**Hand-over after the visit: micro metal-gear servo**

The customer is a consumer brand for radio-controlled models and has its goods made under contract. It needs a micro metal-gear servo for small aeroplanes and 450-class helicopters, because its present range strips gears in hard landings. Volume is 50,000 a year.

**Performance.** At 6 V it needs 0.38 N m at stall and 0.13 s per 60°, with 120° of commanded travel. It should hold a third of stall for long spells, and take the stall force on a 10 mm horn. Supply is 4.8 to 6 V, command a 1 to 2 ms pulse at 50 to 333 Hz. It should not whine on the bench.

**Fit.** The models have a plate with a 23.2 × 12.4 mm cut-out and 2 mm screws 27.6 mm apart. There is 36 mm of room along the plate, 21 mm below it and 16 mm above it to the shaft's end. The lead has free space under the plate. Existing horns have a 21-tooth, 4.8 mm spline and an M2.5 screw. The receiver takes a three-way JR-type plug, at least 150 mm from the body. Mass limit is 18 g.

**Use.** −10 to 50 °C, dry weather, engine vibration of 0.04 g²/Hz, and a 1 m drop on the workshop floor. Owners must be able to change gears at home with a small screwdriver and pliers.

**Looks.** The brand's orange must show on the body and survive handling. It wants room for a mark of at least 8 × 4 mm, readable from above.

**Cost.** US$ 8 ex works, packed, for a shop price near US$ 25.

**Maker.** A precision moulding and small-parts shop. Side slides in its tools cost upkeep, so each needs a good reason. Assembly is by hand in simple jigs.

The designer's answer:

**What the horn asks of the motor**

60° in 0.13 s is 462°/s, or 77 rpm. The stall torque of 0.38 N m is 38 N on a 10 mm horn. A third of stall, 0.127 N m, must be held for long.

The cut-out is 12.4 mm wide. With a 12.0 mm body and walls near 0.9 mm, the motor can be 10 mm across. I choose a brushed iron-core motor of the M20 size, 10 × 8 × 15 mm, with rare-earth magnets. A coreless motor would cost too much of the US$ 8. Behind the lead and the bridge chip it takes 1.64 A and gives about 2.3 mN m. Four meshes at about 92 % each pass 71 %, so the ratio must be near 0.38 / (0.0023 × 0.71) = 233. I take 240, which gives 0.39 N m. The motor then turns at 18,500 rpm, half its no-load speed, so the speed is within reach.

**Motor and potentiometer side by side**

The motor stands upright with its flats toward the ends of the case, so it takes only 8 mm of the length. The 7.6 mm potentiometer hangs beside it, under the output. Lying down, the motor and its shaft would take 16.9 of the 20.8 mm inside. The potentiometer would have to go under it, and the first mesh would have to turn a corner.

A gear deck carries the motor and potentiometer below and the gears above. The board lies flat underneath, and the motor's tags and the potentiometer's legs are soldered straight into it. No internal wiring is needed, and no cable crosses a moving joint.

**Four stages folded over the motor**

Three stages would need about 6.2 to 1 each, or 56 teeth against 9. In the 10.2 mm of inside width the last module would be at most about 0.18. With four stages it is 0.35.

The last mesh carries 380 / 4.77 = 80 N. Over 2.95 mm of face that is 80 / (2.95 × 0.35) = 77 MPa, or roughly 320 MPa at the root with form and notch. Three stages would nearly double it. Even 320 MPa rules out plastic, so the last three wheels are case-hardened steel.

The stages are 46:9, 50:14, 38:9 and 28:9. The first and third gears share a 1.5 mm pin at y = −0.8. The second has its own 1.0 mm pin above the motor. It could run loose round the output's stem instead, but its 9-tooth pinion has a root of only 1.6 mm, and the stem is 2 mm or more. More teeth would cost ratio. The rear pin is 1.0 mm because a 1.5 mm bore would leave under 0.1 mm of steel below those roots.

The first wheel is plastic, to keep the fastest mesh quiet. Its tooth takes 2.3 / 0.88 = 2.6 N, which comes to 60 to 65 MPa at the root in a stall. That is close to what acetal bears. A hot day or a hard landing could strip it, so this wheel is moulded in PEEK, which costs more and bears some 95 MPa cold, but only about 70 in a servo at 80 °C. Blows on the horn of a warm servo must show that it lasts.

**Making small gears at this price**

The second and third gears have pinions that start right at the wheel's face, where a hob has no room to run out. Metal injection moulding forms wheel and pinion in one, and 50,000 a year pays for the tools. The output gear is moulded the same way with its stop lug and spline, and only its bearing seat, journal and flat are ground. The two small pinions are cut from drawn pinion wire.

**Holding the shafts**

The 4.8 mm spline must pass through the upper bearing, so that is a 5 × 8 × 2 mm ball bearing. With their radial part the teeth press with 86 N at stall. The bearing carries 38 × 15.2 / 11.5 = 50 N from the horn and 86 × 8.6 / 11.5 = 64 N from the gear, 114 N if they line up. Below, the 2 mm stem runs in a greased bore of the deck. There the load is at most 34 N, or 34 / (2 × 2.7) = 6 MPa, so a second ball bearing isn't worth its price.

The middle pin is held at both ends, 8.4 mm apart. The 80 N and 30 N of the third gear's two meshes push the same way and bend it to (80 × 6.7 × 1.7 + 30 × 4.15 × 1.7) / 8.4 / 0.33 = 400 MPa, which hardened pin steel takes, as it yields above 1,500 MPa. Its upper end presses on the cover with 79 N over 1.5 × 1.75 mm, or 30 MPa.

**Stops and position**

A flat on the stem turns the potentiometer's rotor. The flat is 0.01 mm tight, so no motion is lost there. The rotor floats in its housing, so the journal takes the side loads.

A lug under the output wheel meets the deck at 100° each way. At stall it presses with about 113 N on 1.08 × 2.9 mm, or 36 MPa.

**A body that carries heat**

The middle case is extruded aluminium 6063, sawn, milled and anodised orange. It stands 0.1 mm from the can. Over some 200 mm² that air costs about 20 K per watt. A plastic wall would add about 15 K per watt and would not spread the heat. One profile serves the whole height, so there is far less to cut than from solid bar.

The covers and the deck are PA6-GF30, moulded without slides. The deck centres the top cover on two round pilots, and its bores are reamed in one jig because the gears depend on their centres. The deck stands 0.1 mm above the case, so the four screws always clamp it.

**Lead and bought parts**

Motor, potentiometer, temperature sensor, bearing, pins, washers, screws and plug are bought. The flat three-core lead leaves low at the output end, glued in a soft grommet. A 5 mm foam pad in the 4.6 mm between potentiometer and board steadies the board. The sensor stands on the board 0.3 mm from the motor, and a dab of heat-conducting silicone reaches up past the motor's plastic end cap and joins it to the can. How closely it follows the windings is to be tested. The motor screws have a locking patch.

**Assembly and a gear change**

1. Screw the motor under the deck, and glue in the potentiometer.
2. Lower the first gear into its nest and slide it 0.4 mm back under the bridge. Press in both pins.
3. Lower the deck into the case. Put the silicone on the board's sensor, then solder the board from below.
4. Drop in the second gear, the third gear, the thrust washer and the output gear. Press on the top cover.
5. Fit the grommet, the bottom cover and four 22 mm screws.

The owner takes out the same screws and lifts the cover and three gears off. Pliers draw the middle pin to free the first gear.

**Check against the brief**

- **Stall torque:** 0.39 N m by calculation, only 3 % in hand. To be tested with sample motors.
- **Speed:** 462°/s needs half the motor's no-load speed. To be tested.
- **Travel:** met, 120° commanded within 200° between stops.
- **Long holding:** missed in still air, and the weakest point. It takes 0.53 A, or 0.53² × 3.3 = 0.9 W in the copper. The case's 1,000 mm² sheds only about 0.01 W/K in still air, which would let it rise by some 90 K. With airflow and the mounting's help it is to be tested. On a bench at 20 °C the case would reach 110 °C and burn fingers, and at 50 °C outside 140 °C or more, as hot copper resists more, so the board has a temperature sensor at the motor, by which the controller's program, not part of this design, must lower the current in time, but never to nothing, as a servo that lets go in flight can bring the model down on someone. That shortens the hold, so I ask the customer how long a spell in still air must last. The program must also cut back a held stall, for the motor and for the first wheel. What current it may leave on with the case safe to touch has to be worked out.
- **Horn force:** to be tested. The bearing's supplier must confirm 114 N.
- **Hard landings:** not shown. A blow can exceed stall. Its load on each wheel has to be worked out; if the first one strips, it must be wider or of metal.
- **Supply and pulse:** the circuit is planned for both. To be tested with the controller's program.
- **Whine:** to be tested.
- **Cut-out:** met by the body, 22.8 × 12.0 mm. The soft grommet stands 2 mm out, so the servo tips in lead end first and the grommet has to bend past the plate's edge. That is to be tested.
- **Mounting screws:** the 27.6 mm spacing is met. The 2.0 mm open slots leave a 2 mm screw no nominal play, and at ±0.1 mm some would pinch it. They must be widened to about 2.2 mm, and the fit is to be tested.
- **Room:** met. It takes 32.4 of the 36 mm along the plate, 18.7 of the 21 below and 13.6 of the 16 above.
- **Horn and plug:** met, with 21 teeth on 4.8 mm, an M2.5 thread and a three-way JR-type plug.
- **Lead:** met, about 190 mm for the 150 asked.
- **Mass:** to be tested. Without the lead's cores and the board's components, the pieces add up to about 16.5 g, over the budget of 15.8 g. With them it comes close to 18. If it goes over, the case or the output gear must lose metal.
- **Temperature, vibration, drop:** to be tested. The seams are not sealed, which dry use allows.
- **Gear change:** to be tested. Screws and pins come out with the tools named, but the output gear's bearing is a light press both in the cover and on the shaft. If they don't part by hand, one fit must be eased.
- **Orange and mark:** met, with the anodised case and a 9.6 × 5 mm label on top. Once the servo is mounted, the orange lies below the plate. I ask the customer whether that is enough; if not, the top cover must be orange.
- **Slides:** met. Only the grommet needs one, for the lead's slot.
- **Cost:** not costed. The iron-core motor, single ball bearing, moulded steel gears and extruded case serve it. Quotes and assembly time must be added up against the US$ 8.

Two further trade-offs remain. With all play used up, the meshes' contact ratio falls to an estimated 1.03, so the bores' positions need watching. Play at the horn is estimated at 0.9°, still to be measured.

design.py (build123d, millimetres) builds the pieces and their assembly, and ends with product, the parts list, where each made piece names the folder of its shop programs. Its other words: bodies: what moves as one, the first standing still; joins: how the copies of a body hold; joints: a tree, each at 0 in the pose drawn; stops: copies that meet at the end of a range; couples: gears, screws, belts and cables; cables: drawn only; order: each copy with the way it comes from, and how far; show: about six seconds of the product at work; stands: false if it is held, hung or bolted down; mounted: what a wall, door or bench holds; yearly: how many are made in a year; spec: the ratings, loads, sizes and flows of such a product; drives: what moves each axis; tools: tool points with their payload; tolerances: datums, sizes and fits that matter, by piece. Part 1 of 2:

FILE: design.py
"""Micro metal-gear servo: 0.38 N m and 0.13 s per 60 degrees at 6 V."""

import math
from collections import namedtuple

from build123d import *


# Case: the long side runs along y, the output end is at +y
WIDTH, LENGTH, CORNER_R = 12, 22.8, 0.5
LOW_SEAM, HIGH_SEAM, FLAT_TOP, TOWER_TOP, CAP_TOP, HEIGHT = 3.9, 18.7, 24.7, 28.3, 29.4, 32.3
WALL, THIN_WALL, DRAFT = 1, 0.8, 0.6
EDGE_R = 0.3
INSIDE_R, LEAD_IN, SMALL_LEAD_IN, ROOM = 0.3, 0.3, 0.15, 0.1  # inside corners, chamfers at seats and at pin holes, play of a loose part

# Axes, all on the long centre plane
OUTPUT_Y, MIDDLE_Y = 5.5, -0.8
REAR_Y, MOTOR_Y = -6.15, -6.2
TRAVEL = 100  # degrees each way to the stops; the pulse commands 60

# Top cover
TAB_SPAN, TAB_T, TAB_R = 32.4, 1.5, 1.8
MOUNT_PITCH, MOUNT_D = 27.6, 2  # open slots for M2 or 2 mm wood screws
GUSSET_T, GUSSET_L, GUSSET_H = 0.9, 1.8, 1.9
TOWER_D, LOBE_D, LOBE_BLEND, FOOT_BLEND = 11.6, 6, 1.5, 0.4
CAP_D, BOSS_D, BOSS_TOP, BOSS_WEB, DIMPLE = 9.6, 2.8, 29.6, 1.8, 0.3
LABEL_W, LABEL_L, LABEL_Y, LABEL_T, LABEL_R = 9.6, 5, -6.8, 0.05, 0.6
GEAR_ROOM_W, SHAFT_HOLE_D, RING_RELIEF_D, RING_RELIEF = 10.2, 5.3, 7, 0.15
TOWER_CEILING, REAR_BOSS_Z, SOCKET_BOSS_D = 26.4, 23.2, 2.8

# Middle case
GROOVES, GROOVE_PITCH, GROOVE_R, GROOVE_DEPTH = 27, 0.8, 1.2, 0.04
SEAM_GAP = 0.1  # the deck stands this far above the case, so the screws always clamp it
CASE_TOP = HIGH_SEAM - SEAM_GAP
BAY_W, BAY_L, MOTOR_SEAT_D, CRADLE_X, CRADLE_Y, CRADLE_R = 9.8, 20.8, 10.2, 3.3, -1.3, 0.4
CHANNEL_D, CHANNEL_MOUTH, CHANNEL_R = 1.6, 1, 0.15
DECK_SEAT_W, DECK_SEAT_L, MILLED_R, SEAT_PLAY = 10.8, 21.7, 2.1, 0.08
STEP_W, STEP_L, STEP_H, LIP_L = 11, 12, 0.8, 7.8

# Bottom cover and case screws
RELIEF_H, RELIEF_R, FOOT_CHAMFER = 1.1, 1.3, 0.3
SCREW_X, SCREW_Y, SCREW_HEAD_D, SCREW_HEAD_H = 4.6, 10, 2.3, 0.9
SCREW_D, SCREW_L, SCREW_PITCH, SCREW_HOLE_D, SCREW_PILOT_D = 1.4, 22, 0.45, 1.5, 1.15
SCREWS = [(sx * SCREW_X, sy * SCREW_Y) for sx in (-1, 1) for sy in (-1, 1)]
WELL_W, WELL_L, LEDGE_Z = 9.4, 20.7, RELIEF_H + THIN_WALL

# Gear deck
DECK_Z, DECK_FLOOR, DECK_PAD, THRUST_BOSS_H = 17.1, 17.9, 18.3, 0.1
PILOT_GRIP, FRONT_PILOT_TOP, REAR_PILOT_Y, REAR_ROOM_R = 0.06, 21.4, -7.6, 4.1
BRIDGE_Z, BRIDGE_TOP, BRIDGE_D, BRIDGE_FRONT_Y, NOSE_D, NOSE_TOP, CHAMBER_D, SHUT_OFF = 19.2, 20, 4.9, -5.65, 2.1, 20.6, 3.3, 3
NEST_R, NEST_OPEN_Y = 4.8, -3
RIM_W = DECK_SEAT_W / 2 - SEAT_PLAY - NEST_R
WHEEL_SLIDE = 0.4  # the first wheel is lowered this far forward, and slides back in its nest under the bridge
STOP_X, STOP_BACK_Y = 2.7, 2
JOURNAL_BOSS_D, JOURNAL_L, JOURNAL_RELIEF_D = 3.8, 3, 2.3
PIN_BOSS_W, PIN_BOSS_BACK, POCKET_Z, POCKET_WALL, RIB_T = 3.2, 1.3, 10.9, 0.85, 0.8

# Involute gearing, 46/9 x 50/14 x 38/9 x 28/9 = 240 to 1. Below form_d each gap is one full round, of 0.3 to 0.9 module
# At stall the steel wheels' roots bear 320 MPa at most, notch included. Contact ratios are 1.37, 1.45, 1.30 and 1.23, and 1.03 or more with the play of the bores and the zones of the pins used up.
Gear = namedtuple("Gear", "module teeth shift tip_d form_d width pressure_angle", defaults=[25])
MOTOR_PINION = Gear(0.2, 9, 0.6, 2.36, 1.6, 1.1)
FIRST_WHEEL = Gear(0.2, 46, -1.18, 9.25, 8.56, 0.8)
FIRST_PINION = Gear(0.175, 14, 0.6, 2.97, 2.24, 3.3)
SECOND_WHEEL = Gear(0.175, 50, -1.93, 8.43, 7.93, 0.9)
SECOND_PINION = Gear(0.23, 9, 0.3, 2.64, 1.84, 1.9)
THIRD_WHEEL = Gear(0.23, 38, -0.6, 8.94, 8.16, 1.5)
THIRD_PINION = Gear(0.35, 9, 0.4, 4.07, 2.87, 3.25)
OUTPUT_WHEEL = Gear(0.35, 28, -0.87, 9.8, 8.9, 3)
BACKLASH, STUB_D, STUB_GRIP, THIRD_NOSE_D, THIRD_NOSE_H, RECESS_D, RECESS_H = 0.015, 2.6, 0.04, 2.5, 0.1, 2.4, 0.5
MOTOR_PINION_Z, FIRST_Z, SECOND_Z, OUTPUT_Z = 17.9, 18.1, 20.2, 23.2
THIRD_Z = FIRST_Z + FIRST_PINION.width
MOTOR_PINION_GRIP, PIN_GRIP, BORE_PLAY, END_PLAY = 0.015, 0.01, 0.015, 0.2
Pin = namedtuple("Pin", "d length y z end")
MIDDLE_PIN, REAR_PIN = Pin(1.5, 13.8, MIDDLE_Y, 14.8, LEAD_IN), Pin(1, 4.4, REAR_Y, 19.65, ROOM)
PIN_HEADROOM = 0.15

# Output shaft
SPLINE = Gear(0.22, 21, -0.1, 4.8, 4.2, HEIGHT - CAP_TOP - ROOM, 30)  # 21-tooth micro servo horn
SPLINE_CHAMFER = 0.25
HORN_THREAD, HORN_PITCH, HORN_THREAD_L, HORN_DRILL_D, HORN_DRILL_L = 2.5, 0.45, 4, 2.05, 5  # M2.5 horn screw
BEARING_BORE, BEARING_D, BEARING_W, BEARING_Z, SHOULDER_D = 5, 8, 2, 26.6, 5.5  # MR85
SEAT_D, HOUSING_D = BEARING_BORE + 0.004, BEARING_D - 0.02  # the middle of k5, and a light press in the nylon
STEM_ROOT_D, STEM_D, JOURNAL_D, JOURNAL_PLAY = 3.1, 2.8, 2, 0.02
STEM_END_Z, FLAT_L, FLAT_ACROSS, FLAT_GRIP = 9.7, 2.8, 1.5, 0.01  # 2 mm D shaft of the potentiometer; it slides in the rotor without play
LUG_T, LUG_R, LUG_Z = 1.3, 4, 18.5
THRUST_D, THRUST_BORE, THRUST_T, WASHER_Z = 3, 2.1, 0.3, DECK_FLOOR - 0.2

# Motor of the M20 size
MOTOR_D, MOTOR_FLATS, MOTOR_L, MOTOR_BOSS_D, MOTOR_BOSS_H, MOTOR_TAIL_H = 10, 8, 15, 4, 0.6, 1.1
MOTOR_SHAFT_D, MOTOR_SHAFT_OUT, MOTOR_HOLES, MOTOR_THREAD_L = 1, 1.9, 7.2, 2
ARMATURE_D, ARMATURE_L = 6, 9
TAG_PITCH, TAG_W, TAG_T, TAG_L = 7, 1.3, 0.2, 1.1
MOTOR_SCREW_L, MOTOR_SCREW_PITCH, MOTOR_SCREW_HEAD_D, MOTOR_SCREW_HEAD_H = 2.5, 0.3, 2, 0.8
INSULATOR_D, INSULATOR_T = 6, 0.1

# Potentiometer, board and pad
POT_D, POT_TOP, POT_H, POT_ROTOR_D, POT_ROTOR_H, POT_PLAY, POT_CORNER_R = 7.6, 12.1, 5.5, 4, 2.4, 0.08, 0.4
ROTOR_FLOAT, ROTOR_END_FLOAT = 0.08, 0.3  # the stem carries the rotor, which floats in its housing
LEG_PITCH, LEG_Y, LEG_W, LEG_T, LEG_OUT, LEG_HOLE_D = 2.5, 2.35, 0.5, 0.25, 0.15, 0.8
BOARD_Z, BOARD_T, BOARD_W, BOARD_FRONT_Y, BOARD_HOLE_D = 1.2, 0.8, 8.8, 8.7, 4.2
TAG_SLOT = (0.6, 1.7)
SENSOR_L, SENSOR_W, SENSOR_H, SENSOR_Y = 1.6, 0.8, 0.8, -1.5  # 0603 thermistor, 0.3 mm from the motor's flat
FOAM_W, FOAM_L, FOAM_T, FOAM_R, FOAM_Y = 4.5, 4, 5, 0.5, 5

# Lead and plug
CORE_D, CORE_PITCH = 1.1, 1.1
LEAD_Z, LEAD_PAD_Y, LEAD_PAD_PITCH = 2.7, 7.5, 1.5
NECK_W, NECK_Z, FLANGE_W, FLANGE_T, FLANGE_ENDS, COLLAR_T, NOSE_L, GROMMET_SQUEEZE = 4.2, 1.5, 6, 1.2, (1, 4.9), 0.8, 1.2, 0.35
PLUG_W, PLUG_L, PLUG_H, PLUG_PITCH, PLUG_PIN = 7.9, 15.4, 2.6, 2.54, 0.64  # JR receiver plug
PLUG_WINDOW, PLUG_KEY_Y, PLUG_KEY, PLUG_SKIN = (7.2, 11.4), 5, 0.6, 0.4
PLUG_AT, PLUG_TURN = (2.6, 45.9, 0), -7
CONTACT_W, CONTACT_T, CONTACT_BOX, CONTACT_CRIMP_Y = 1.6, 0.2, (9.9, 14.7), 2

UP = (Align.CENTER, Align.CENTER, Align.MIN)
DOWN = (Align.CENTER, Align.CENTER, Align.MAX)


def level(z):
    return Plane.XY.offset(z)


def polar(radius, angle):
    return radius * math.cos(angle), radius * math.sin(angle)


def toothed(gear):
    """The outline of an involute gear with fully rounded roots, with a tooth on +x."""
    alpha, pitch = math.radians(gear.pressure_angle), math.tau / gear.teeth
    pitch_r, form_r, tip_r = gear.module * gear.teeth / 2, gear.form_d / 2, gear.tip_d / 2
    base_r = pitch_r * math.cos(alpha)
    thickness = gear.module * (math.pi / 2 + 2 * gear.shift * math.tan(alpha)) - BACKLASH

    def roll(r):
        return math.acos(min(base_r / r, 1))

    def half_angle(r):
        return thickness / (2 * pitch_r) + math.tan(alpha) - alpha - math.tan(roll(r)) + roll(r)

    # The round of the root touches both flanks at form_r
    half_gap = pitch / 2 - half_angle(form_r)
    root_r = form_r * (math.cos(roll(form_r)) - math.sin(half_gap)) / math.cos(roll(form_r) + half_gap)
    start_r = max(base_r, form_r)
    radii = [form_r, *(start_r + (tip_r - start_r) * (k / 5) ** 1.5 for k in range(1, 6))]
    with BuildSketch(mode=Mode.PRIVATE) as outline:
        with BuildLine():
            for middle in (k * pitch for k in range(gear.teeth)):
                rising, falling = ([polar(r, middle + side * half_angle(r)) for r in radii] for side in (-1, 1))
                Spline(rising)
                ThreePointArc(rising[-1], polar(tip_r, middle), falling[-1])
                Spline(falling)
                ThreePointArc(falling[0], polar(root_r, middle + pitch / 2), polar(form_r, middle + pitch - half_angle(form_r)))
        make_face()
    return outline.sketch


def drafted(outline, start_z, end_z, angle=DRAFT, end_r=0, end_chamfer=0):
    """The outline at start_z, drawn up or down to end_z; it narrows on the way by the angle, and its end is rounded or chamfered."""
    with BuildPart(mode=Mode.PRIVATE) as prism:
        with BuildSketch(level(start_z)):
            add(outline)
        extrude(amount=end_z - start_z)
        sides = [face for face in prism.faces() if abs(face.normal_at().Z) < 0.5]
        draft(sides, level(start_z), angle if end_z > start_z else -angle)
        end = prism.edges().group_by(Axis.Z)[-1 if end_z > start_z else 0]
        if end_r:
            fillet(end, end_r)
        if end_chamfer:
            chamfer(end, end_chamfer)
    return prism.part


def lead_in(outline, mouth_z, way, size=LEAD_IN):
    """What a chamfer takes from the mouth of a seat that goes up (way 1) or down (-1) from mouth_z."""
    return drafted(outline, mouth_z + way * size, mouth_z, -45)


def gear_room(grow=0):
    """The inside of the top cover, which the deck's two pilots enter."""
    with BuildSketch(mode=Mode.PRIVATE) as outline:
        SlotCenterToCenter(2 * OUTPUT_Y, GEAR_ROOM_W + grow, rotation=90)
    return outline.sketch


def deck_seat(inset=0):
    with BuildSketch(mode=Mode.PRIVATE) as outline:
        RectangleRounded(DECK_SEAT_W - 2 * inset, DECK_SEAT_L - 2 * inset, MILLED_R - inset)
    return outline.sketch


def motor_seat(inset=0):
    """Round about the motor; at the rear it ends just clear of the case's wall."""
    with BuildSketch(mode=Mode.PRIVATE) as outline:
        with Locations((0, MOTOR_Y)):
            Circle(MOTOR_SEAT_D / 2 - inset)
        Rectangle(WIDTH, WELL_L - 2 * inset, mode=Mode.INTERSECT)
        fillet(outline.vertices().group_by(Axis.Y)[0], MILLED_R - inset)
    return outline.sketch


def rear_slots(width):
    """The rear screws pass so near the motor that their holes are open toward it."""
    with BuildSketch(mode=Mode.PRIVATE) as slots:
        for x in (-SCREW_X, SCREW_X):
            SlotCenterPoint((0.75 * x, 0.25 * MOTOR_Y - 0.75 * SCREW_Y), (x, -SCREW_Y), width)
    return slots.sketch


def well(inset=0):
    """The room for the board, which keeps a full wall from the reliefs of the screw heads."""
    with BuildSketch(mode=Mode.PRIVATE) as outline:
        Rectangle(WELL_W - 2 * inset, WELL_L - 2 * inset)
        with Locations(*SCREWS):
            Circle(RELIEF_R + THIN_WALL + inset, mode=Mode.SUBTRACT)
        fillet(outline.vertices(), THIN_WALL / 2)
    return outline.sketch


def two_lobes(main_d, lobe_d, blend):
    """The outline of the gear tower, round the output wheel and the third pinion."""
    with BuildSketch(mode=Mode.PRIVATE) as outline:
        with Locations((0, OUTPUT_Y)):
            Circle(main_d / 2)
        with Locations((0, (OUTPUT_Y + MIDDLE_Y) / 2)):
            SlotCenterToCenter(OUTPUT_Y - MIDDLE_Y, lobe_d, rotation=90)
        fillet([v for v in outline.vertices() if abs(abs(v.X) - lobe_d / 2) < 0.01 and v.Y > MIDDLE_Y + 0.1], blend)
    return outline.sketch


def pot_outline(grow=0):
    """Round toward the end of the case, square on the side of the legs."""
    with BuildSketch(mode=Mode.PRIVATE) as outline:
        Circle(POT_D / 2 + grow)
        Rectangle(POT_D + 2 * grow, POT_D / 2 + grow, align=(Align.CENTER, Align.MAX))
        fillet(outline.vertices().group_by(Axis.Y)[0], POT_CORNER_R + grow)
    return outline.sketch


def tower_foot():
    """The blend between the flat top and the lobe; it runs out in the main tower."""
    with BuildPart(mode=Mode.PRIVATE) as foot:
        with Locations((0, 0, FLAT_TOP)):
            Box(WIDTH, LENGTH, EDGE_R, align=DOWN)
        with BuildSketch(level(FLAT_TOP)):
            with Locations((0, (OUTPUT_Y + MIDDLE_Y) / 2)):
                SlotCenterToCenter(OUTPUT_Y - MIDDLE_Y, LOBE_D - ROOM / 2, rotation=90)
        extrude(amount=2 * FOOT_BLEND)
        fillet(foot.faces().filter_by(Axis.Z).sort_by(Axis.Z)[1].inner_wires()[0].edges(), FOOT_BLEND)
        split(bisect_by=level(FLAT_TOP))
    return foot.part


def make_top_cover():
    tab_top, ceiling = HIGH_SEAM + TAB_T, FLAT_TOP - WALL
    with BuildPart() as cover:
        # Tabs with a gusset at each side
        with Locations((0, 0, HIGH_SEAM)):
            Box(WIDTH, TAB_SPAN, TAB_T, align=UP)
        with BuildSketch(Plane.YZ.offset(WIDTH / 2), Plane.YZ.offset(GUSSET_T - WIDTH / 2)):
            foot, head = LENGTH / 2 + GUSSET_L, LENGTH / 2 - CORNER_R
            rise = GUSSET_H * (foot - head) / GUSSET_L
            Polygon((-foot, tab_top), (foot, tab_top), (head, tab_top + rise), (-head, tab_top + rise), align=None)
        extrude(amount=-GUSSET_T)
        with BuildSketch(level(HIGH_SEAM)):
            RectangleRounded(WIDTH, TAB_SPAN, TAB_R)
        extrude(amount=FLAT_TOP - HIGH_SEAM, taper=DRAFT, mode=Mode.INTERSECT)
        with BuildSketch(level(HIGH_SEAM)):
            with GridLocations(0, MOUNT_PITCH + TAB_SPAN - LENGTH, 1, 2):
                SlotCenterToCenter(TAB_SPAN - LENGTH, MOUNT_D, rotation=90)
        extrude(amount=TAB_T, mode=Mode.SUBTRACT)

        # Body, gear tower with the blend at the foot of its lobe, bearing cap and pin boss
        with BuildSketch(level(HIGH_SEAM)):
            RectangleRounded(WIDTH, LENGTH, CORNER_R)
        extrude(amount=FLAT_TOP - HIGH_SEAM, taper=DRAFT)
        fillet(cover.edges().group_by(Axis.Z)[-1], EDGE_R)
        add(drafted(two_lobes(TOWER_D, LOBE_D, LOBE_BLEND), FLAT_TOP - EDGE_R, TOWER_TOP, end_r=EDGE_R))
        add(tower_foot())
        with BuildSketch(level(TOWER_TOP)):
            with Locations((0, OUTPUT_Y)):
                Circle(CAP_D / 2)
            with Locations((0, MIDDLE_Y)):
                Rectangle(BOSS_WEB, BOSS_D, align=(Align.CENTER, Align.MIN))
        extrude(amount=CAP_TOP - TOWER_TOP)
        chamfer(cover.edges().group_by(Axis.Z)[-1], EDGE_R / 2)
        with Locations((0, MIDDLE_Y, TOWER_TOP)):
            Cylinder(BOSS_D / 2, BOSS_TOP - TOWER_TOP, align=UP)
        chamfer(cover.edges().group_by(Axis.Z)[-1], EDGE_R / 2)
        with Locations((0, MIDDLE_Y, BOSS_TOP)):
            Cylinder(BOSS_D / 4, DIMPLE, align=DOWN, mode=Mode.SUBTRACT)
        with BuildSketch(level(FLAT_TOP)):
            with Locations((0, LABEL_Y)):
                RectangleRounded(LABEL_W + 2 * ROOM, LABEL_L + 2 * ROOM, LABEL_R)
        extrude(amount=-LABEL_T, mode=Mode.SUBTRACT)

        # Gear room
        add(drafted(gear_room(), HIGH_SEAM, ceiling, end_r=INSIDE_R), mode=Mode.SUBTRACT)
        tower_room = two_lobes(GEAR_ROOM_W, LOBE_D - TOWER_D + GEAR_ROOM_W, LOBE_BLEND + THIN_WALL)
        add(drafted(tower_room, HIGH_SEAM, TOWER_CEILING, end_r=INSIDE_R), mode=Mode.SUBTRACT)

        # Bearing seat, which holds the outer ring over its whole width and touches only that
        with Locations((0, OUTPUT_Y, TOWER_CEILING)):
            Cone(HOUSING_D / 2 + LEAD_IN, HOUSING_D / 2, LEAD_IN, align=UP, mode=Mode.SUBTRACT)
        with Locations((0, OUTPUT_Y, BEARING_Z)):
            Cylinder(HOUSING_D / 2, BEARING_W, align=UP, mode=Mode.SUBTRACT)
            Cylinder(RING_RELIEF_D / 2, BEARING_W + RING_RELIEF, align=UP, mode=Mode.SUBTRACT)
            Cylinder(SHAFT_HOLE_D / 2, HEIGHT - BEARING_Z, align=UP, mode=Mode.SUBTRACT)

        # Pin sockets and screw pilots
        with Locations((0, REAR_Y, REAR_BOSS_Z)):
            Cylinder(SOCKET_BOSS_D / 2, ceiling - REAR_BOSS_Z, align=UP)
        for axle, mouth, cone in ((REAR_PIN, REAR_BOSS_Z, ROOM), (MIDDLE_PIN, TOWER_CEILING, SMALL_LEAD_IN)):
            with Locations((0, axle.y, mouth)):
                Cylinder(axle.d / 2, axle.z + axle.length + PIN_HEADROOM - mouth, align=UP, mode=Mode.SUBTRACT)
                Cone(axle.d / 2 + cone, axle.d / 2, cone, align=UP, mode=Mode.SUBTRACT)
        with Locations(*[(x, y, HIGH_SEAM) for x, y in SCREWS]):
            Cylinder(SCREW_PILOT_D / 2, ceiling + ROOM - HIGH_SEAM, align=UP, mode=Mode.SUBTRACT)
            Cone(SCREW_HOLE_D / 2, SCREW_PILOT_D / 2, SCREW_PITCH, align=UP, mode=Mode.SUBTRACT)
    return cover.part


def case_profile():
    """The extruded section: ribbed long sides, two ribs that cradle the motor, and an open channel for each screw."""
    with BuildSketch(mode=Mode.PRIVATE) as room:
        with Locations((0, (OUTPUT_Y + MOTOR_Y - ROOM) / 2)):
            SlotCenterToCenter(OUTPUT_Y - MOTOR_Y - ROOM, BAY_W, rotation=90)
        Rectangle(WIDTH, BAY_L, mode=Mode.INTERSECT)
        with BuildSketch(mode=Mode.SUBTRACT):
            with Locations((0, MOTOR_Y)):
                Rectangle(WIDTH, CRADLE_Y - MOTOR_Y, align=(Align.CENTER, Align.MIN))
                Circle(BAY_W / 2, mode=Mode.SUBTRACT)
            Rectangle(2 * CRADLE_X, LENGTH, mode=Mode.SUBTRACT)
        fillet([v for v in room.vertices() if MOTOR_Y + 1 < v.Y < 0], CRADLE_R)
        with GridLocations(0, BAY_L - CHANNEL_MOUTH, 1, 2):
            Rectangle(2 * SCREW_X, CHANNEL_MOUTH)
        with Locations(*SCREWS):
            Circle(CHANNEL_D / 2)
        add(rear_slots(CHANNEL_D))
        fillet([v for v in room.vertices() if v.Y > BAY_L / 2 - CHANNEL_MOUTH - 0.01], CHANNEL_R)
    with BuildSketch(mode=Mode.PRIVATE) as profile:
        RectangleRounded(WIDTH, LENGTH, CORNER_R)
        with GridLocations(WIDTH + 2 * (GROOVE_R - GROOVE_DEPTH), GROOVE_PITCH, 2, GROOVES):
            Circle(GROOVE_R, mode=Mode.SUBTRACT)
        add(room.sketch, mode=Mode.SUBTRACT)
    return profile.sketch


def make_middle_case():
    with BuildPart() as case:
        with BuildSketch(level(LOW_SEAM)):
            add(case_profile())
        extrude(amount=CASE_TOP - LOW_SEAM)

        # Seat of the deck with its lead-in, seat of the motor, and the step for the bottom cover's lips
        with BuildSketch(level(DECK_Z)):
            add(deck_seat())
        extrude(amount=CASE_TOP - DECK_Z, mode=Mode.SUBTRACT)
        add(lead_in(deck_seat(), CASE_TOP, -1), mode=Mode.SUBTRACT)
        with BuildSketch(level(LOW_SEAM)):
            add(motor_seat())
        extrude(amount=DECK_Z - LOW_SEAM, mode=Mode.SUBTRACT)
        with BuildSketch(level(LOW_SEAM)):
            RectangleRounded(STEP_W, STEP_L, MILLED_R)
        extrude(amount=STEP_H, mode=Mode.SUBTRACT)
    return case.part


def make_bottom_cover():
    lip_top = LOW_SEAM + STEP_H - ROOM
    with BuildPart() as cover:
        with BuildSketch(level(LOW_SEAM)):
            RectangleRounded(WIDTH, LENGTH, CORNER_R)
        extrude(amount=-LOW_SEAM, taper=DRAFT)
        chamfer(cover.edges().group_by(Axis.Z)[0], FOOT_CHAMFER)

        # Lips that enter the middle case
        with BuildSketch(level(LOW_SEAM)):
            Rectangle(STEP_W - 2 * SEAT_PLAY, LIP_L)
        extrude(amount=lip_top - LOW_SEAM)
        chamfer(cover.edges().group_by(Axis.Z)[-1].filter_by(Axis.Y), LEAD_IN)

        # Room for the board, and above it for the motor's tail and the grommet's flange
        add(drafted(well(), lip_top, THIN_WALL, end_r=INSIDE_R), mode=Mode.SUBTRACT)
        with BuildSketch(level(LEDGE_Z)):
            with Locations((0, MOTOR_Y)):
                Circle(MOTOR_SEAT_D / 2 + ROOM / 2)
            with Locations((0, WELL_L / 2)):
                Rectangle(FLANGE_W + 2 * ROOM, WELL_L / 2 - LEAD_PAD_Y, align=(Align.CENTER, Align.MAX))
            Rectangle(WIDTH, WELL_L, mode=Mode.INTERSECT)
            add(rear_slots(SCREW_HOLE_D))
        extrude(amount=LOW_SEAM - LEDGE_Z, mode=Mode.SUBTRACT)

        # Notch for the grommet
        with Locations((0, WELL_L / 2, NECK_Z)):
            Box(NECK_W, 2 * (LENGTH - WELL_L), LOW_SEAM, align=UP, mode=Mode.SUBTRACT)

        # Corner reliefs for the screw heads
        with BuildSketch():
            with GridLocations(2 * SCREW_X + 2 * RELIEF_R, 2 * SCREW_Y + 2 * RELIEF_R, 2, 2):
                RectangleRounded(4 * RELIEF_R, 4 * RELIEF_R, RELIEF_R)
        extrude(amount=RELIEF_H, mode=Mode.SUBTRACT)
        with Locations(*[(x, y, LOW_SEAM) for x, y in SCREWS]):
            Hole(SCREW_HOLE_D / 2)
    return cover.part


def lug_room():
    """What is open above the deck's floor: the lug swings inside the front pilot, whose two ends stop it."""
    face = LUG_T / 2 - (OUTPUT_Z - FRONT_PILOT_TOP) * math.tan(math.radians(DRAFT))
    with BuildSketch(mode=Mode.PRIVATE) as room:
        with Locations((0, OUTPUT_Y)):
            Circle(LUG_R + 2 * ROOM)
        for side in (1, -1):
            with Locations(Pos(0, OUTPUT_Y) * Rot(0, 0, side * (90 - TRAVEL)) * Pos(side * STOP_X / 2, -face)):
                Rectangle(LUG_R, LUG_R, align=(Align.MIN if side > 0 else Align.MAX, Align.MAX), mode=Mode.SUBTRACT)
        with Locations((0, NEST_OPEN_Y)):
            Rectangle(WIDTH, STOP_BACK_Y - NEST_OPEN_Y, align=(Align.CENTER, Align.MIN))
            Rectangle(2 * STOP_X, OUTPUT_Y - NEST_OPEN_Y, align=(Align.CENTER, Align.MIN))
    return room.sketch


def motor_chamber():
    """The seat of the motor's boss, and the room above it in which its pinion turns."""
    with BuildPart(mode=Mode.PRIVATE) as chamber:
        with Locations((0, MOTOR_Y, DECK_Z)):
            Cylinder(MOTOR_BOSS_D / 2, DECK_FLOOR - DECK_Z, align=UP)
            Cone(MOTOR_BOSS_D / 2 + SMALL_LEAD_IN, MOTOR_BOSS_D / 2, SMALL_LEAD_IN, align=UP)
            rise = BRIDGE_Z - DECK_Z
            Cone(CHAMBER_D / 2, CHAMBER_D / 2 - rise * math.tan(math.radians(SHUT_OFF)), rise, align=UP)
    return chamber.part


def make_gear_deck():
    with BuildPart() as deck:
        # Plate, which the case screws clamp between the case's ledge and the top cover
        with BuildSketch(mode=Mode.PRIVATE) as plate:
            add(deck_seat(SEAT_PLAY))
            with Locations(*SCREWS):
                Circle(CHANNEL_D / 2, mode=Mode.SUBTRACT)
        add(drafted(plate.sketch, DECK_Z, HIGH_SEAM))

        # Two pilots, a light press in the round ends of the top cover
        for side, top in ((Align.MIN, FRONT_PILOT_TOP), (Align.MAX, BRIDGE_TOP)):
            with BuildSketch(mode=Mode.PRIVATE) as pilot:
                add(gear_room(PILOT_GRIP))
                Rectangle(WIDTH, LENGTH, align=(Align.CENTER, side), mode=Mode.INTERSECT)
            add(drafted(pilot.sketch, HIGH_SEAM, top, end_chamfer=LEAD_IN))

        # Rooms over the motor's screws and for the lug, and the nest that holds the first wheel until its pin is in
        with BuildSketch(mode=Mode.PRIVATE) as rear_room:
            with Locations((0, REAR_PILOT_Y)):
                Rectangle(WIDTH, STOP_BACK_Y / 2 - REAR_PILOT_Y, align=(Align.CENTER, Align.MIN))
            with Locations((0, -OUTPUT_Y)):
                Circle(REAR_ROOM_R)
        add(drafted(rear_room.sketch, FRONT_PILOT_TOP, DECK_PAD, end_r=INSIDE_R), mode=Mode.SUBTRACT)
        add(drafted(lug_room(), FRONT_PILOT_TOP, DECK_FLOOR, end_r=INSIDE_R), mode=Mode.SUBTRACT)
        with BuildSketch(mode=Mode.PRIVATE) as nest:
            with Locations((0, MIDDLE_Y + WHEEL_SLIDE / 2)):
                SlotCenterToCenter(WHEEL_SLIDE, 2 * NEST_R, rotation=90)
        add(drafted(nest.sketch, FRONT_PILOT_TOP, DECK_FLOOR), mode=Mode.SUBTRACT)

        # A low rim along each side closes the seam behind the case's edge
        for side in (-1, 1):
            with BuildSketch(mode=Mode.PRIVATE) as rim:
                with Locations((side * (NEST_R + RIM_W / 2), 0)):
                    Rectangle(RIM_W, DECK_SEAT_L - 2 * MILLED_R)
            add(drafted(rim.sketch, DECK_Z, HIGH_SEAM))

        # Bridge that carries the rear pin over the motor pinion; it is open toward the first wheel
        with BuildSketch(mode=Mode.PRIVATE) as bridge:
            with Locations((0, MOTOR_Y)):
                Circle(BRIDGE_D / 2)
            with Locations((0, BRIDGE_FRONT_Y)):
                Rectangle(WIDTH, BRIDGE_D, align=(Align.CENTER, Align.MIN), mode=Mode.SUBTRACT)
                Rectangle(2 * RIB_T, OUTPUT_Y + REAR_ROOM_R + BRIDGE_FRONT_Y + INSIDE_R, align=(Align.CENTER, Align.MAX))
        add(drafted(bridge.sketch, DECK_PAD, BRIDGE_TOP))
        with Locations((0, REAR_Y, BRIDGE_Z)):
            Cylinder(NOSE_D / 2, NOSE_TOP - BRIDGE_Z, align=UP)
        add(motor_chamber(), mode=Mode.SUBTRACT)
        with Locations((0, MOTOR_Y, DECK_PAD)), GridLocations(MOTOR_HOLES, 0, 2, 1):
            Hole(SCREW_HOLE_D / 2, DECK_PAD - DECK_Z)

        # Pocket that keys the potentiometer, the ribs that it seats on, and the boss of the middle pin
        with Locations((0, OUTPUT_Y)):
            add(drafted(pot_outline(POT_PLAY + POCKET_WALL), DECK_Z, POCKET_Z))
            add(drafted(pot_outline(POT_PLAY), DECK_Z, POCKET_Z, -DRAFT), mode=Mode.SUBTRACT)
            add(lead_in(pot_outline(POT_PLAY), POCKET_Z, 1), mode=Mode.SUBTRACT)
        with BuildSketch(mode=Mode.PRIVATE) as ribs:
            with Locations((0, OUTPUT_Y)):
                Circle(JOURNAL_BOSS_D / 2)
                Rectangle(POT_D + THIN_WALL, RIB_T + ROOM)
                Rectangle(RIB_T + ROOM, POT_D + THIN_WALL)
        add(drafted(ribs.sketch, DECK_Z, POT_TOP))
        with BuildSketch(mode=Mode.PRIVATE) as pin_boss:
            with Locations((0, MIDDLE_Y - PIN_BOSS_BACK)):
                Rectangle(PIN_BOSS_W, OUTPUT_Y - POT_D / 2 - POCKET_WALL / 2 - MIDDLE_Y + PIN_BOSS_BACK, align=(Align.CENTER, Align.MIN))
            fillet(pin_boss.vertices().group_by(Axis.Y)[0], WALL)
        add(drafted(pin_boss.sketch, DECK_Z, MIDDLE_PIN.z - THIN_WALL))

        # Journal of the output's stem with the recess for its washer, and the sockets that the pins are pressed into
        journal = (JOURNAL_D + JOURNAL_PLAY) / 2
        with Locations((0, OUTPUT_Y, WASHER_Z)):
            Cylinder(THRUST_D / 2 + ROOM, DECK_FLOOR - WASHER_Z, align=UP, mode=Mode.SUBTRACT)
            CounterSinkHole(journal, journal + SMALL_LEAD_IN, counter_sink_angle=60)
        with Locations((0, OUTPUT_Y, POT_TOP)):
            Cone(JOURNAL_RELIEF_D / 2, journal + ROOM, WASHER_Z - JOURNAL_L - POT_TOP, align=UP, mode=Mode.SUBTRACT)
        with Locations((0, MIDDLE_Y, DECK_FLOOR)):
            Cylinder(SOCKET_BOSS_D / 2, THRUST_BOSS_H, align=UP)
        for axle, mouth, cone in ((MIDDLE_PIN, DECK_FLOOR + THRUST_BOSS_H, SMALL_LEAD_IN), (REAR_PIN, NOSE_TOP, ROOM)):
            socket = (axle.d - PIN_GRIP) / 2
            with Locations((0, axle.y, mouth)):
                Cylinder(socket, mouth - axle.z, align=DOWN, mode=Mode.SUBTRACT)
                Cone(socket, socket + cone, cone, align=DOWN, mode=Mode.SUBTRACT)
    return deck.part


def bore(d, start_z, end_z):
    """A gear's bore, chamfered at both ends."""
    with BuildPart(mode=Mode.PRIVATE) as hole:
        with BuildSketch(Plane.XZ):
            r = d / 2
            Polygon((0, start_z), (r + ROOM, start_z), (r, start_z + ROOM), (r, end_z - ROOM), (r + ROOM, end_z), (0, end_z), align=None)
        revolve(axis=Axis.Z)
    return hole.part


def make_motor_pinion():
    """Of lead-free bronze, which gives a little on the shaft and does not crack in time as brass does."""
    with BuildPart() as pinion:
        with BuildSketch():
            add(toothed(MOTOR_PINION))
        extrude(amount=MOTOR_PINION.width)
        Hole((MOTOR_SHAFT_D - MOTOR_PINION_GRIP) / 2)
    return pinion.part


def make_first_pinion():
    """Its teeth are turned down to a stub, on which the wheel sits."""
    with BuildPart() as pinion:
        with BuildSketch():
            add(toothed(FIRST_PINION))
        extrude(amount=FIRST_PINION.width)
        with BuildSketch():
            Circle(FIRST_PINION.tip_d)
            Circle(STUB_D / 2, mode=Mode.SUBTRACT)
        extrude(amount=FIRST_WHEEL.width, mode=Mode.SUBTRACT)
        add(bore(MIDDLE_PIN.d + BORE_PLAY, 0, FIRST_PINION.width), mode=Mode.SUBTRACT)
    return pinion.part


def make_first_wheel():
    """The bore has the form of the pinion's stub, a little tight; the stub's shoulder and the deck's boss keep it on."""
    with BuildPart() as wheel:
        with BuildSketch():
            add(toothed(FIRST_WHEEL))
            add(toothed(FIRST_PINION._replace(tip_d=STUB_D - STUB_GRIP)), mode=Mode.SUBTRACT)
        extrude(amount=FIRST_WHEEL.width)
    return wheel.part


def make_second_gear():
    """The nose of the bridge reaches up into the recess under its wheel."""
    with BuildPart() as gear:
        with BuildSketch():
            add(toothed(SECOND_WHEEL))
        extrude(amount=SECOND_WHEEL.width)
        with BuildSketch(level(SECOND_WHEEL.width)):
            add(toothed(SECOND_PINION))
        extrude(amount=SECOND_PINION.width)
        Cylinder(RECESS_D / 2, RECESS_H, align=UP, mode=Mode.SUBTRACT)
        add(bore(REAR_PIN.d + BORE_PLAY, RECESS_H, SECOND_WHEEL.width + SECOND_PINION.width), mode=Mode.SUBTRACT)
    return gear.part


def make_third_gear():
    """The long pinion reaches up into the tower; the nose on top takes its end thrust."""
    with BuildPart() as gear:
        with BuildSketch():
            add(toothed(THIRD_WHEEL))
        extrude(amount=THIRD_WHEEL.width)
        with BuildSketch(level(THIRD_WHEEL.width)):
            add(toothed(THIRD_PINION))
        extrude(amount=THIRD_PINION.width)
        with BuildSketch(level(THIRD_WHEEL.width + THIRD_PINION.width)):
            Circle(THIRD_NOSE_D / 2)
        extrude(amount=THIRD_NOSE_H)
        add(bore(MIDDLE_PIN.d + BORE_PLAY, 0, THIRD_WHEEL.width + THIRD_PINION.width + THIRD_NOSE_H), mode=Mode.SUBTRACT)
    return gear.part


# Heights on the output gear, from the underside of its wheel
SHAFT_TOP, SHOULDER_Z = HEIGHT - OUTPUT_Z, BEARING_Z - OUTPUT_Z
THRUST_Z, TIP_Z = WASHER_Z + THRUST_T + END_PLAY - OUTPUT_Z, STEM_END_Z - OUTPUT_Z
SPLINE_Z = SHAFT_TOP - SPLINE.width
FLAT_X = FLAT_ACROSS + FLAT_GRIP - JOURNAL_D / 2  # the flat, from the axis


def make_output_gear():
    """Wheel, shaft, stop lug and spline in one; the lug and the flat are on +x."""
    with BuildPart() as gear:
        with BuildSketch(level(SPLINE_Z)):
            add(toothed(SPLINE))
        extrude(amount=SPLINE.width)
        with Locations((0, 0, SHAFT_TOP)):
            Cone(SPLINE.tip_d / 2 - SPLINE_CHAMFER + SPLINE.width, SPLINE.tip_d / 2 - SPLINE_CHAMFER, SPLINE.width, align=DOWN, mode=Mode.INTERSECT)
        with BuildSketch():
            add(toothed(OUTPUT_WHEEL))
        extrude(amount=OUTPUT_WHEEL.width)

        # Stem, shoulder and bearing seat
        journal, seat = JOURNAL_D / 2, SEAT_D / 2
        with BuildSketch(Plane.XZ):
            Polygon((0, TIP_Z), (journal - LEAD_IN, TIP_Z), (journal, TIP_Z + LEAD_IN), (journal, THRUST_Z), (STEM_D / 2, THRUST_Z), (STEM_ROOT_D / 2, 0), (SHOULDER_D / 2, 0), (SHOULDER_D / 2, SHOULDER_Z),
                    (seat, SHOULDER_Z), (seat, SPLINE_Z - LEAD_IN), (SPLINE.tip_d / 2, SPLINE_Z), (0, SPLINE_Z), align=None)
        revolve(axis=Axis.Z)

        # Lug that meets the stops: a rib under the wheel, which points away from the other gears
        with BuildSketch(mode=Mode.PRIVATE) as lug:
            Circle(LUG_R)
            Rectangle(2 * LUG_R, LUG_T, align=(Align.MIN, Align.CENTER), mode=Mode.INTERSECT)
        add(drafted(lug.sketch, 0, LUG_Z - OUTPUT_Z))

        # Flat that turns the potentiometer, with its lead-in, and the thread of the horn screw
        with BuildSketch(Plane.XZ):
            Polygon((FLAT_X - SMALL_LEAD_IN, TIP_Z), (JOURNAL_D, TIP_Z), (JOURNAL_D, TIP_Z + FLAT_L), (FLAT_X, TIP_Z + FLAT_L), (FLAT_X, TIP_Z + LEAD_IN), align=None)
        extrude(amount=JOURNAL_D, both=True, mode=Mode.SUBTRACT)
        with Locations((0, 0, SHAFT_TOP)):
            Hole(HORN_DRILL_D / 2, HORN_DRILL_L)
            Hole(HORN_THREAD / 2, HORN_THREAD_L)
    return gear.part


def make_board():
    with BuildPart() as board:
        with BuildSketch():
            add(well((WELL_W - BOARD_W) / 2))
            with Locations((0, BOARD_FRONT_Y)):
                Rectangle(WIDTH, LENGTH, align=(Align.CENTER, Align.MIN), mode=Mode.SUBTRACT)
            with Locations((0, MOTOR_Y)):
                Circle(BOARD_HOLE_D / 2, mode=Mode.SUBTRACT)
                with GridLocations(TAG_PITCH, 0, 2, 1):
                    SlotOverall(TAG_SLOT[1], TAG_SLOT[0], rotation=90, mode=Mode.SUBTRACT)
            with Locations((0, LEG_Y)), GridLocations(LEG_PITCH, 0, 3, 1):
                Circle(LEG_HOLE_D / 2, mode=Mode.SUBTRACT)
        extrude(amount=BOARD_T)
    return board.part


def make_temperature_sensor():
    """It stands on the board; a dab of heat-conducting silicone, not drawn, joins it to the motor's can."""
    with BuildPart() as sensor:
        Box(SENSOR_L, SENSOR_W, SENSOR_H, align=UP)
    return sensor.part


def make_grommet():
    """Its origin is on the floor of the notch, at the inner face of the wall. The flange lies flat behind the wall on all four sides of the notch. Drawn free; the case squeezes the neck by 13 %."""
    neck_l, high = (LENGTH - WELL_L) / 2, LOW_SEAM - NECK_Z + GROMMET_SQUEEZE
    foot, shoulder, top = FLANGE_ENDS[0] - NECK_Z, LEDGE_Z + ROOM - NECK_Z, FLANGE_ENDS[1] - NECK_Z
    with BuildPart() as grommet:
        with BuildSketch():
            Rectangle(NECK_W, neck_l + COLLAR_T + NOSE_L, align=(Align.CENTER, Align.MIN))
            with Locations((0, neck_l + COLLAR_T / 2)):
                RectangleRounded(FLANGE_W, COLLAR_T, EDGE_R)
        extrude(amount=high)
        with BuildSketch(Plane.XZ):
            for width, bottom in ((NECK_W, foot), (FLANGE_W, shoulder)):
                with Locations((0, top)):
                    RectangleRounded(width, top - bottom, EDGE_R, align=(Align.CENTER, Align.MAX))
        extrude(amount=FLANGE_T)
        with BuildSketch(Plane.XZ):
            with Locations((0, LEAD_Z - NECK_Z)):
                SlotCenterToCenter(2 * CORE_PITCH, CORE_D)
        extrude(amount=LENGTH, both=True, mode=Mode.SUBTRACT)
    return grommet.part


def make_label():
    with BuildPart() as label:
        with BuildSketch():
            RectangleRounded(LABEL_W, LABEL_L, LABEL_R)
        extrude(amount=LABEL_T)
    return label.part


def make_foam_pad():
    """Drawn free; fitted it presses on the controller, squeezed by a quarter."""
    with BuildPart() as pad:
        with BuildSketch():
            RectangleRounded(FOAM_W, FOAM_L, FOAM_R)
        extrude(amount=FOAM_T)
    return pad.part


def make_motor():
    """The front face of the can lies on z = 0; the plastic end cap is chamfered, which leads it into the case."""
    with BuildPart() as can:
        with BuildSketch() as section:
            Circle(MOTOR_D / 2)
            Rectangle(MOTOR_D, MOTOR_FLATS, mode=Mode.INTERSECT)
            fillet([v for v in section.vertices() if abs(v.Y) > 1], 1)
        extrude(amount=-MOTOR_L)
        chamfer(can.edges().group_by(Axis.Z)[0], LEAD_IN)
        Cylinder(MOTOR_BOSS_D / 2, MOTOR_BOSS_H, align=UP)
        chamfer(can.edges().group_by(Axis.Z)[-1], SMALL_LEAD_IN)
        with Locations((0, 0, -MOTOR_L)):
            Cylinder(MOTOR_BOSS_D / 2, MOTOR_TAIL_H, align=DOWN)
            with GridLocations(TAG_PITCH, 0, 2, 1):
                Box(TAG_T, TAG_W, TAG_L, align=DOWN)
        with Locations((0, 0, -MOTOR_L / 2)):
            Cylinder(ARMATURE_D / 2 + 0.15, ARMATURE_L + 0.2, mode=Mode.SUBTRACT)
        with Locations((0, 0, -MOTOR_L - 0.5)):
            Cylinder(MOTOR_SHAFT_D / 2 + 0.01, 2 * MOTOR_L, align=UP, mode=Mode.SUBTRACT)
        with GridLocations(MOTOR_HOLES, 0, 2, 1):
            Cylinder(SCREW_D / 2, MOTOR_THREAD_L, align=DOWN, mode=Mode.SUBTRACT)
    return can.part


def make_motor_rotor():
    with BuildPart() as rotor:
        with Locations((0, 0, MOTOR_SHAFT_OUT)):
            Cylinder(MOTOR_SHAFT_D / 2, MOTOR_SHAFT_OUT + MOTOR_L + 0.45, align=DOWN)
        chamfer(rotor.edges().group_by(Axis.Z)[-1], 0.1)
        with Locations((0, 0, -MOTOR_L / 2)):
            Cylinder(ARMATURE_D / 2, ARMATURE_L)
    return rotor.part


def make_potentiometer():
    """Its seating face lies on z = 0; the three legs reach down through the board."""
    with BuildPart() as body:
        with BuildSketch():
            add(pot_outline())
        extrude(amount=-POT_H)
        Hole(POT_ROTOR_D / 2 + ROTOR_FLOAT, POT_ROTOR_H + 2 * ROTOR_END_FLOAT)
        with Locations((0, LEG_Y - OUTPUT_Y, -POT_H)), GridLocations(LEG_PITCH, 0, 3, 1):
            Box(LEG_W, LEG_T, POT_TOP - POT_H - BOARD_Z + LEG_OUT, align=DOWN)
    return body.part


def make_potentiometer_rotor():
    with BuildPart() as rotor:
        with BuildSketch(level(-ROTOR_END_FLOAT)):
            Circle(POT_ROTOR_D / 2)
            with BuildSketch(mode=Mode.SUBTRACT):
                Circle(JOURNAL_D / 2)
                with Locations((FLAT_ACROSS - JOURNAL_D / 2, 0)):
                    Rectangle(JOURNAL_D, JOURNAL_D, align=(Align.MIN, Align.CENTER), mode=Mode.SUBTRACT)
        extrude(amount=-POT_ROTOR_H)
    return rotor.part


def ring(outer_d, bore_d, width, edge=0):
    with BuildPart() as part:
        Cylinder(outer_d / 2, width, align=UP)
        Hole(bore_d / 2)
        if edge:
            chamfer(part.edges().filter_by(GeomType.CIRCLE), edge)
    return part.part


def make_bearing_outer_ring():
    """Balls, cage and shields are not drawn"""
    return ring(BEARING_D, BEARING_BORE + 1.04, BEARING_W, 0.08)


def make_bearing_inner_ring():
    return ring(BEARING_BORE + 1, BEARING_BORE, BEARING_W, 0.08)


def make_thrust_washer():
    return ring(THRUST_D, THRUST_BORE, THRUST_T)


def make_insulating_washer():
    return ring(INSULATOR_D, BOARD_HOLE_D - 0.1, INSULATOR_T)


def pin(axle):
    with BuildPart() as part:
        Cylinder(axle.d / 2, axle.length, align=UP)
        chamfer(part.edges().filter_by(GeomType.CIRCLE), axle.end)
    return part.part


def make_middle_pin():
    return pin(MIDDLE_PIN)


def make_rear_pin():
    return pin(REAR_PIN)


def screw(head_d, head_h, length, slot_l, slot_turns):
    with BuildPart() as part:
        Cylinder(head_d / 2, head_h, align=UP)
        fillet(part.edges().group_by(Axis.Z)[-1], head_h * 0.35)
        with Locations(*[Location((0, 0, head_h), turn) for turn in slot_turns]):
            Box(slot_l, 0.35, head_h, mode=Mode.SUBTRACT)
        Cylinder(SCREW_D / 2, length, align=DOWN)
        chamfer(part.edges().group_by(Axis.Z)[0], 0.2)
    return part.part


def make_case_screw():
    return screw(SCREW_HEAD_D, SCREW_HEAD_H, SCREW_L, SCREW_D, (0, 90))


def make_motor_screw():
    return screw(MOTOR_SCREW_HEAD_D, MOTOR_SCREW_HEAD_H, MOTOR_SCREW_L, 2 * MOTOR_SCREW_HEAD_D, (0,))


def make_plug_housing():
    """The lead enters at y = 0; three tongues in the window latch the contacts."""
    ahead = (Align.CENTER, Align.MIN, Align.CENTER)
    window_from, window_to = PLUG_WINDOW
    with BuildPart() as plug:
        Box(PLUG_W, PLUG_L, PLUG_H, align=(Align.CENTER, Align.MIN, Align.MIN))
        with BuildSketch(Plane.XZ.offset(-PLUG_KEY_Y)):
            with GridLocations(PLUG_W, 0, 2, 1):
                RegularPolygon(PLUG_KEY, 4)
        extrude(amount=-PLUG_L, mode=Mode.SUBTRACT)
        with Locations((0, 0, PLUG_H / 2)), GridLocations(PLUG_PITCH, 0, 3, 1):
            Box(CONTACT_W + 0.1, CONTACT_BOX[1], PLUG_H - 2 * PLUG_SKIN, align=ahead, mode=Mode.SUBTRACT)
            Box(PLUG_PIN + 0.3, PLUG_L, PLUG_PIN + 0.3, align=ahead, mode=Mode.SUBTRACT)
        with Locations((0, window_from, PLUG_H)):
            Box(PLUG_W, window_to - window_from, 2 * PLUG_SKIN + 0.2, align=ahead, mode=Mode.SUBTRACT)
        with BuildSketch(*[Plane.YZ.offset(k * PLUG_PITCH) for k in (-1, 0, 1)]):
            tip = CONTACT_BOX[0]
            Polygon((window_from, PLUG_H - PLUG_SKIN), (tip, PLUG_H - 1), (tip, PLUG_H - 0.3), (window_from, PLUG_H), align=None)
        extrude(amount=0.6, both=True)
    return plug.part


def make_plug_contact():
    """A box for a square pin, and behind it the wings that are crimped on the core."""
    ahead = (Align.CENTER, Align.MIN, Align.CENTER)
    box_from, box_to = CONTACT_BOX
    high = PLUG_H - 2 * PLUG_SKIN - 0.1
    with BuildPart() as contact:
        with Locations((0, box_from, 0)):
            Box(CONTACT_W, box_to - box_from, high, align=ahead)
            Box(PLUG_PIN, box_to - box_from, PLUG_PIN, align=ahead, mode=Mode.SUBTRACT)
        with Locations((0, CONTACT_CRIMP_Y, (CONTACT_T - high) / 2)):
            Box(CONTACT_W - 0.4, box_from - CONTACT_CRIMP_Y, CONTACT_T, align=ahead)
        with BuildSketch(Plane.XZ.offset(-CONTACT_CRIMP_Y)):
            Circle(CONTACT_W / 2)
            Circle(CORE_D / 2, mode=Mode.SUBTRACT)
        extrude(amount=-3)
    return contact.part


def meshed(gear, turn, mate, way):
    """How far the mate is turned when it lies toward way (degrees) from the gear and their teeth mesh."""
    return way + 180 + (180 - gear.teeth * (turn - way)) / mate.teeth

OUTPUT_TURN = 90
THIRD_TURN = meshed(OUTPUT_WHEEL, OUTPUT_TURN, THIRD_PINION, -90)
SECOND_TURN = meshed(THIRD_WHEEL, THIRD_TURN, SECOND_PINION, -90)
FIRST_TURN = meshed(SECOND_WHEEL, SECOND_TURN, FIRST_PINION, 90)
MOTOR_TURN = meshed(FIRST_WHEEL, FIRST_TURN, MOTOR_PINION, -90)
PLUG_PLACE = Location(PLUG_AT, PLUG_TURN)

if __name__ == "__main__":
    case_screw, motor_screw, contact = make_case_screw(), make_motor_screw(), make_plug_contact()
    assembly = Compound(children=[
        Location((0, 0, 0)) * make_middle_case(),  # Middle case-1
        Location((0, 0, 0)) * make_top_cover(),  # Top cover-1
        Location((0, 0, 0)) * make_bottom_cover(),  # Bottom cover-1
        Location((0, 0, 0)) * make_gear_deck(),  # Gear deck-1
        *[Location((x, y, RELIEF_H), (180, 0, 0)) * case_screw for x, y in SCREWS],  # Case screw
        Location((0, LABEL_Y, FLAT_TOP - LABEL_T)) * make_label(),  # Label-1
        Location((0, MOTOR_Y, DECK_Z)) * make_motor(),  # Motor-1
        Location((0, MOTOR_Y, DECK_Z)) * make_motor_rotor(),  # Motor rotor-1
        *[Location((side * MOTOR_HOLES / 2, MOTOR_Y, DECK_PAD)) * motor_screw for side in (-1, 1)],  # Motor screw
        Location((0, MOTOR_Y, MOTOR_PINION_Z), MOTOR_TURN) * make_motor_pinion(),  # Motor pinion-1
        Location((0, MIDDLE_Y, MIDDLE_PIN.z)) * make_middle_pin(),  # Middle pin-1
        Location((0, REAR_Y, REAR_PIN.z)) * make_rear_pin(),  # Rear pin-1
        Location((0, MIDDLE_Y, FIRST_Z), FIRST_TURN) * make_first_wheel(),  # First wheel-1
        Location((0, MIDDLE_Y, FIRST_Z), FIRST_TURN) * make_first_pinion(),  # First pinion-1
        Location((0, REAR_Y, SECOND_Z), SECOND_TURN) * make_second_gear(),  # Second gear-1
        Location((0, MIDDLE_Y, THIRD_Z), THIRD_TURN) * make_third_gear(),  # Third gear-1
        Location((0, OUTPUT_Y, OUTPUT_Z), OUTPUT_TURN) * make_output_gear(),  # Output gear-1
        Location((0, OUTPUT_Y, BEARING_Z)) * make_bearing_inner_ring(),  # Bearing inner ring-1
        Location((0, OUTPUT_Y, BEARING_Z)) * make_bearing_outer_ring(),  # Bearing outer ring-1
        Location((0, OUTPUT_Y, WASHER_Z)) * make_thrust_washer(),  # Thrust washer-1
        Location((0, OUTPUT_Y, POT_TOP)) * make_potentiometer(),  # Potentiometer-1
        Location((0, OUTPUT_Y, POT_TOP), OUTPUT_TURN) * make_potentiometer_rotor(),  # Potentiometer rotor-1
        Location((0, 0, BOARD_Z)) * make_board(),  # Board-1
        Location((0, SENSOR_Y, BOARD_Z + BOARD_T)) * make_temperature_sensor(),  # Temperature sensor-1
        Location((0, MOTOR_Y, BOARD_Z + BOARD_T)) * make_insulating_washer(),  # Insulating washer-1
        Location((0, FOAM_Y, BOARD_Z + BOARD_T)) * make_foam_pad(),  # Foam pad-1
        Location((0, WELL_L / 2, NECK_Z)) * make_grommet(),  # Grommet-1
        PLUG_PLACE * make_plug_housing(),  # Plug housing-1
        *[PLUG_PLACE * Location((k * PLUG_PITCH, 0, PLUG_H / 2)) * contact for k in (-1, 0, 1)],  # Plug contact
    ])

# The course of the lead's middle core from the grommet to the plug: x, y, z, and the roll of the ribbon
LEAD_COURSE = [
    (1.6, 17.4, 1.2, 20), (1.9, 21, 0.9, 16), (0.9, 24.8, 0.9, 18), (-1.3, 28.8, 1.3, 42), (-4, 32.2, 1.6, 70), (-7.3, 34.8, 1.7, 95), (-11.5, 35.7, 1.6, 110),
    (-15.3, 32, 1.6, 115), (-15.3, 24, 1.6, 120), (-14.8, 16, 1.6, 120), (-16.2, 9.5, 1.6, 120), (-19.7, 5.8, 1.5, 122), (-23.1, 4.5, 1.5, 125), (-29, 4, 1.5, 128),
    (-33.6, 2.8, 1.5, 132), (-35.1, 0, 1.5, 135), (-33.4, -5.3, 1.5, 138), (-28.8, -12.1, 1.5, 135), (-22.8, -18.2, 1.5, 128), (-17.4, -21.8, 1.6, 118),
    (-13.2, -22.6, 1.7, 98), (-10.8, -20.9, 1.5, 60), (-9.3, -16.3, 1.2, 35), (-8.7, -11.4, 1.1, 28), (-8.7, -5, 1.1, 26), (-8.7, 5, 1.1, 20), (-6.6, 14, 1.4, 10),
    (-1.8, 19.8, 2.4, 0), (1.2, 23.8, 2.6, -10), (2.8, 28.1, 2.2, -16), (3, 33.6, 1.6, -18), (2.1, 39.5, 1.3, -15),
]


def lead_core(side):
    """The points of one core from its pad to its contact: side 1 is ground, 0 is plus, -1 is the pulse."""
    on_board, straight, nose_y = BOARD_Z + BOARD_T + CORE_D / 2, (0, 1, 0), LENGTH / 2 + COLLAR_T + NOSE_L
    points = [((side * LEAD_PAD_PITCH, LEAD_PAD_Y, on_board), straight)]
    points += [((side * CORE_PITCH, y, LEAD_Z), straight) for y in (WELL_L / 2 - FLANGE_T / 2, nose_y)]
    middle = [Vector(0, nose_y, LEAD_Z), *(Vector(p[:3]) for p in LEAD_COURSE), (PLUG_PLACE * Pos(0, 0, PLUG_H / 2)).position]
    for before, here, after, (*_, roll) in zip(middle, middle[1:], middle[2:], LEAD_COURSE):
        way = ((here - before).normalized() + (after - here).normalized()).normalized()
        across = way.cross(Vector(0, 0, 1)).normalized() * math.cos(math.radians(roll)) + Vector(0, 0, math.sin(math.radians(roll)))
        points.append((tuple(here + across * side * CORE_PITCH), tuple(way)))
    into_plug = (*polar(1, math.radians(90 + PLUG_TURN)), 0)
    points += [(tuple((PLUG_PLACE * Pos(side * PLUG_PITCH, y, PLUG_H / 2)).position), into_plug) for y in (0, CONTACT_CRIMP_Y + 2)]
    return [["frame", [round(v, 2) for v in at], [round(v, 2) for v in way]] for at, way in points]


def hinge(name, body, y, z, **more):
    return {"name": name, "type": "hinge", "on": "frame", "moves": body, "at": [0, y, z], "axis": [0, 0, 1], **more}


def put(*copies, way=1, travel=20):
    return {"put": list(copies), "from": [0, 0, way], "travel": travel}


MOTOR = "brushed DC motor M20, 10 x 8 x 15, rare-earth magnets, boss 4 h8 and shaft 1 h6 x 1.9 to order, 6 V, 3.3 ohm, 37000 rpm, stall 2.6 mN m at 1.8 A"
POTENTIOMETER = "servo potentiometer 5k linear, 220 degrees, carbon film, floating hollow rotor for a 2 mm D shaft"
BEARING = "ball bearing MR85, 5 x 8 x 2"
PLUG = "servo plug, JR type, 3-way, 2.54 pitch, with crimp contacts, 3 A"
STALL = 0.38  # N m at 6 V; behind bridge and lead the motor takes 1.64 A and gives 2.3 mN m, which, geared 240 to 1 at 71 %, is 0.39
HORN_R = 10
COVER_ZONE, DECK_ZONE = 0.03, 0.04  # zones of the bores that set the centre distances
HARDENED_BAND, RUN_OUT = [-0.005, 0.011], 0.04  # a gear's bore, gauged after hardening, and its zone about the teeth
PILOT_BAND = 0.05  # plus or minus, on the round ends by which the top cover centres on the deck; the bores of both are placed from them
STEP_BAND, LENGTH_BAND = 0.06, 0.04  # plus or minus, on the nylon and on the metal faces that set the gears' end play
FLAT_BAND = 0.005  # plus or minus, from the journal's axis to the ground flat that turns the potentiometer


def bore_band(y, z, d, size, zone=COVER_ZONE):
    return {"at": [0, y, z], "d": d, "size": size, "position": zone}


def face_band(x, y, z, band=STEP_BAND):
    return {"at": [x, y, z], "place": band}


def pilot_points(d):
    return [[0, side * (OUTPUT_Y + d / 2), HIGH_SEAM + ROOM] for side in (1, -1)]


def pilot_bands(d):
    return [{"at": at, "size": [-PILOT_BAND, PILOT_BAND]} for at in pilot_points(d)]


def gear_bands(axle, start_z, end_z, size=HARDENED_BAND):
    """A gear's bore, and its length between the two thrust faces."""
    r = axle.d / 2 + 2 * ROOM
    return {"general": "ISO 2768-fH", "datums": [[r, 0, start_z]], "features": [bore_band(0, (start_z + end_z) / 2, axle.d + BORE_PLAY, size, RUN_OUT), face_band(r, 0, end_z, LENGTH_BAND)]}


product = {
    "name": "Micro metal-gear servo",
    "yearly": 50000,
    "pieces": {
        "Top cover": {"folder": "top_cover", "material": "PA6-GF30", "finish": "#1c1c1e plastic"},
        "Middle case": {"folder": "middle_case", "material": "aluminium 6063-T6", "finish": "#c8823c anodised aluminium"},
        "Bottom cover": {"folder": "bottom_cover", "material": "PA6-GF30", "finish": "#1c1c1e plastic"},
        "Gear deck": {"folder": "gear_deck", "material": "PA6-GF30", "finish": "#1c1c1e plastic"},
        "Motor pinion": {"folder": "motor_pinion", "material": "phosphor bronze", "finish": "bronze"},
        "First wheel": {"folder": "first_wheel", "material": "PEEK", "finish": "#b9a684 plastic"},
        "First pinion": {"folder": "first_pinion", "material": "brass C360", "finish": "brass"},
        "Second gear": {"folder": "second_gear", "material": "case-hardening steel 16MnCr5", "finish": "steel"},
        "Third gear": {"folder": "third_gear", "material": "case-hardening steel 16MnCr5", "finish": "steel"},
        "Output gear": {"folder": "output_gear", "material": "case-hardening steel 16MnCr5", "finish": "nickel"},
        "Board": {"folder": "board", "material": "FR4", "finish": "green"},
        "Grommet": {"folder": "grommet", "material": "TPE", "finish": "black rubber"},
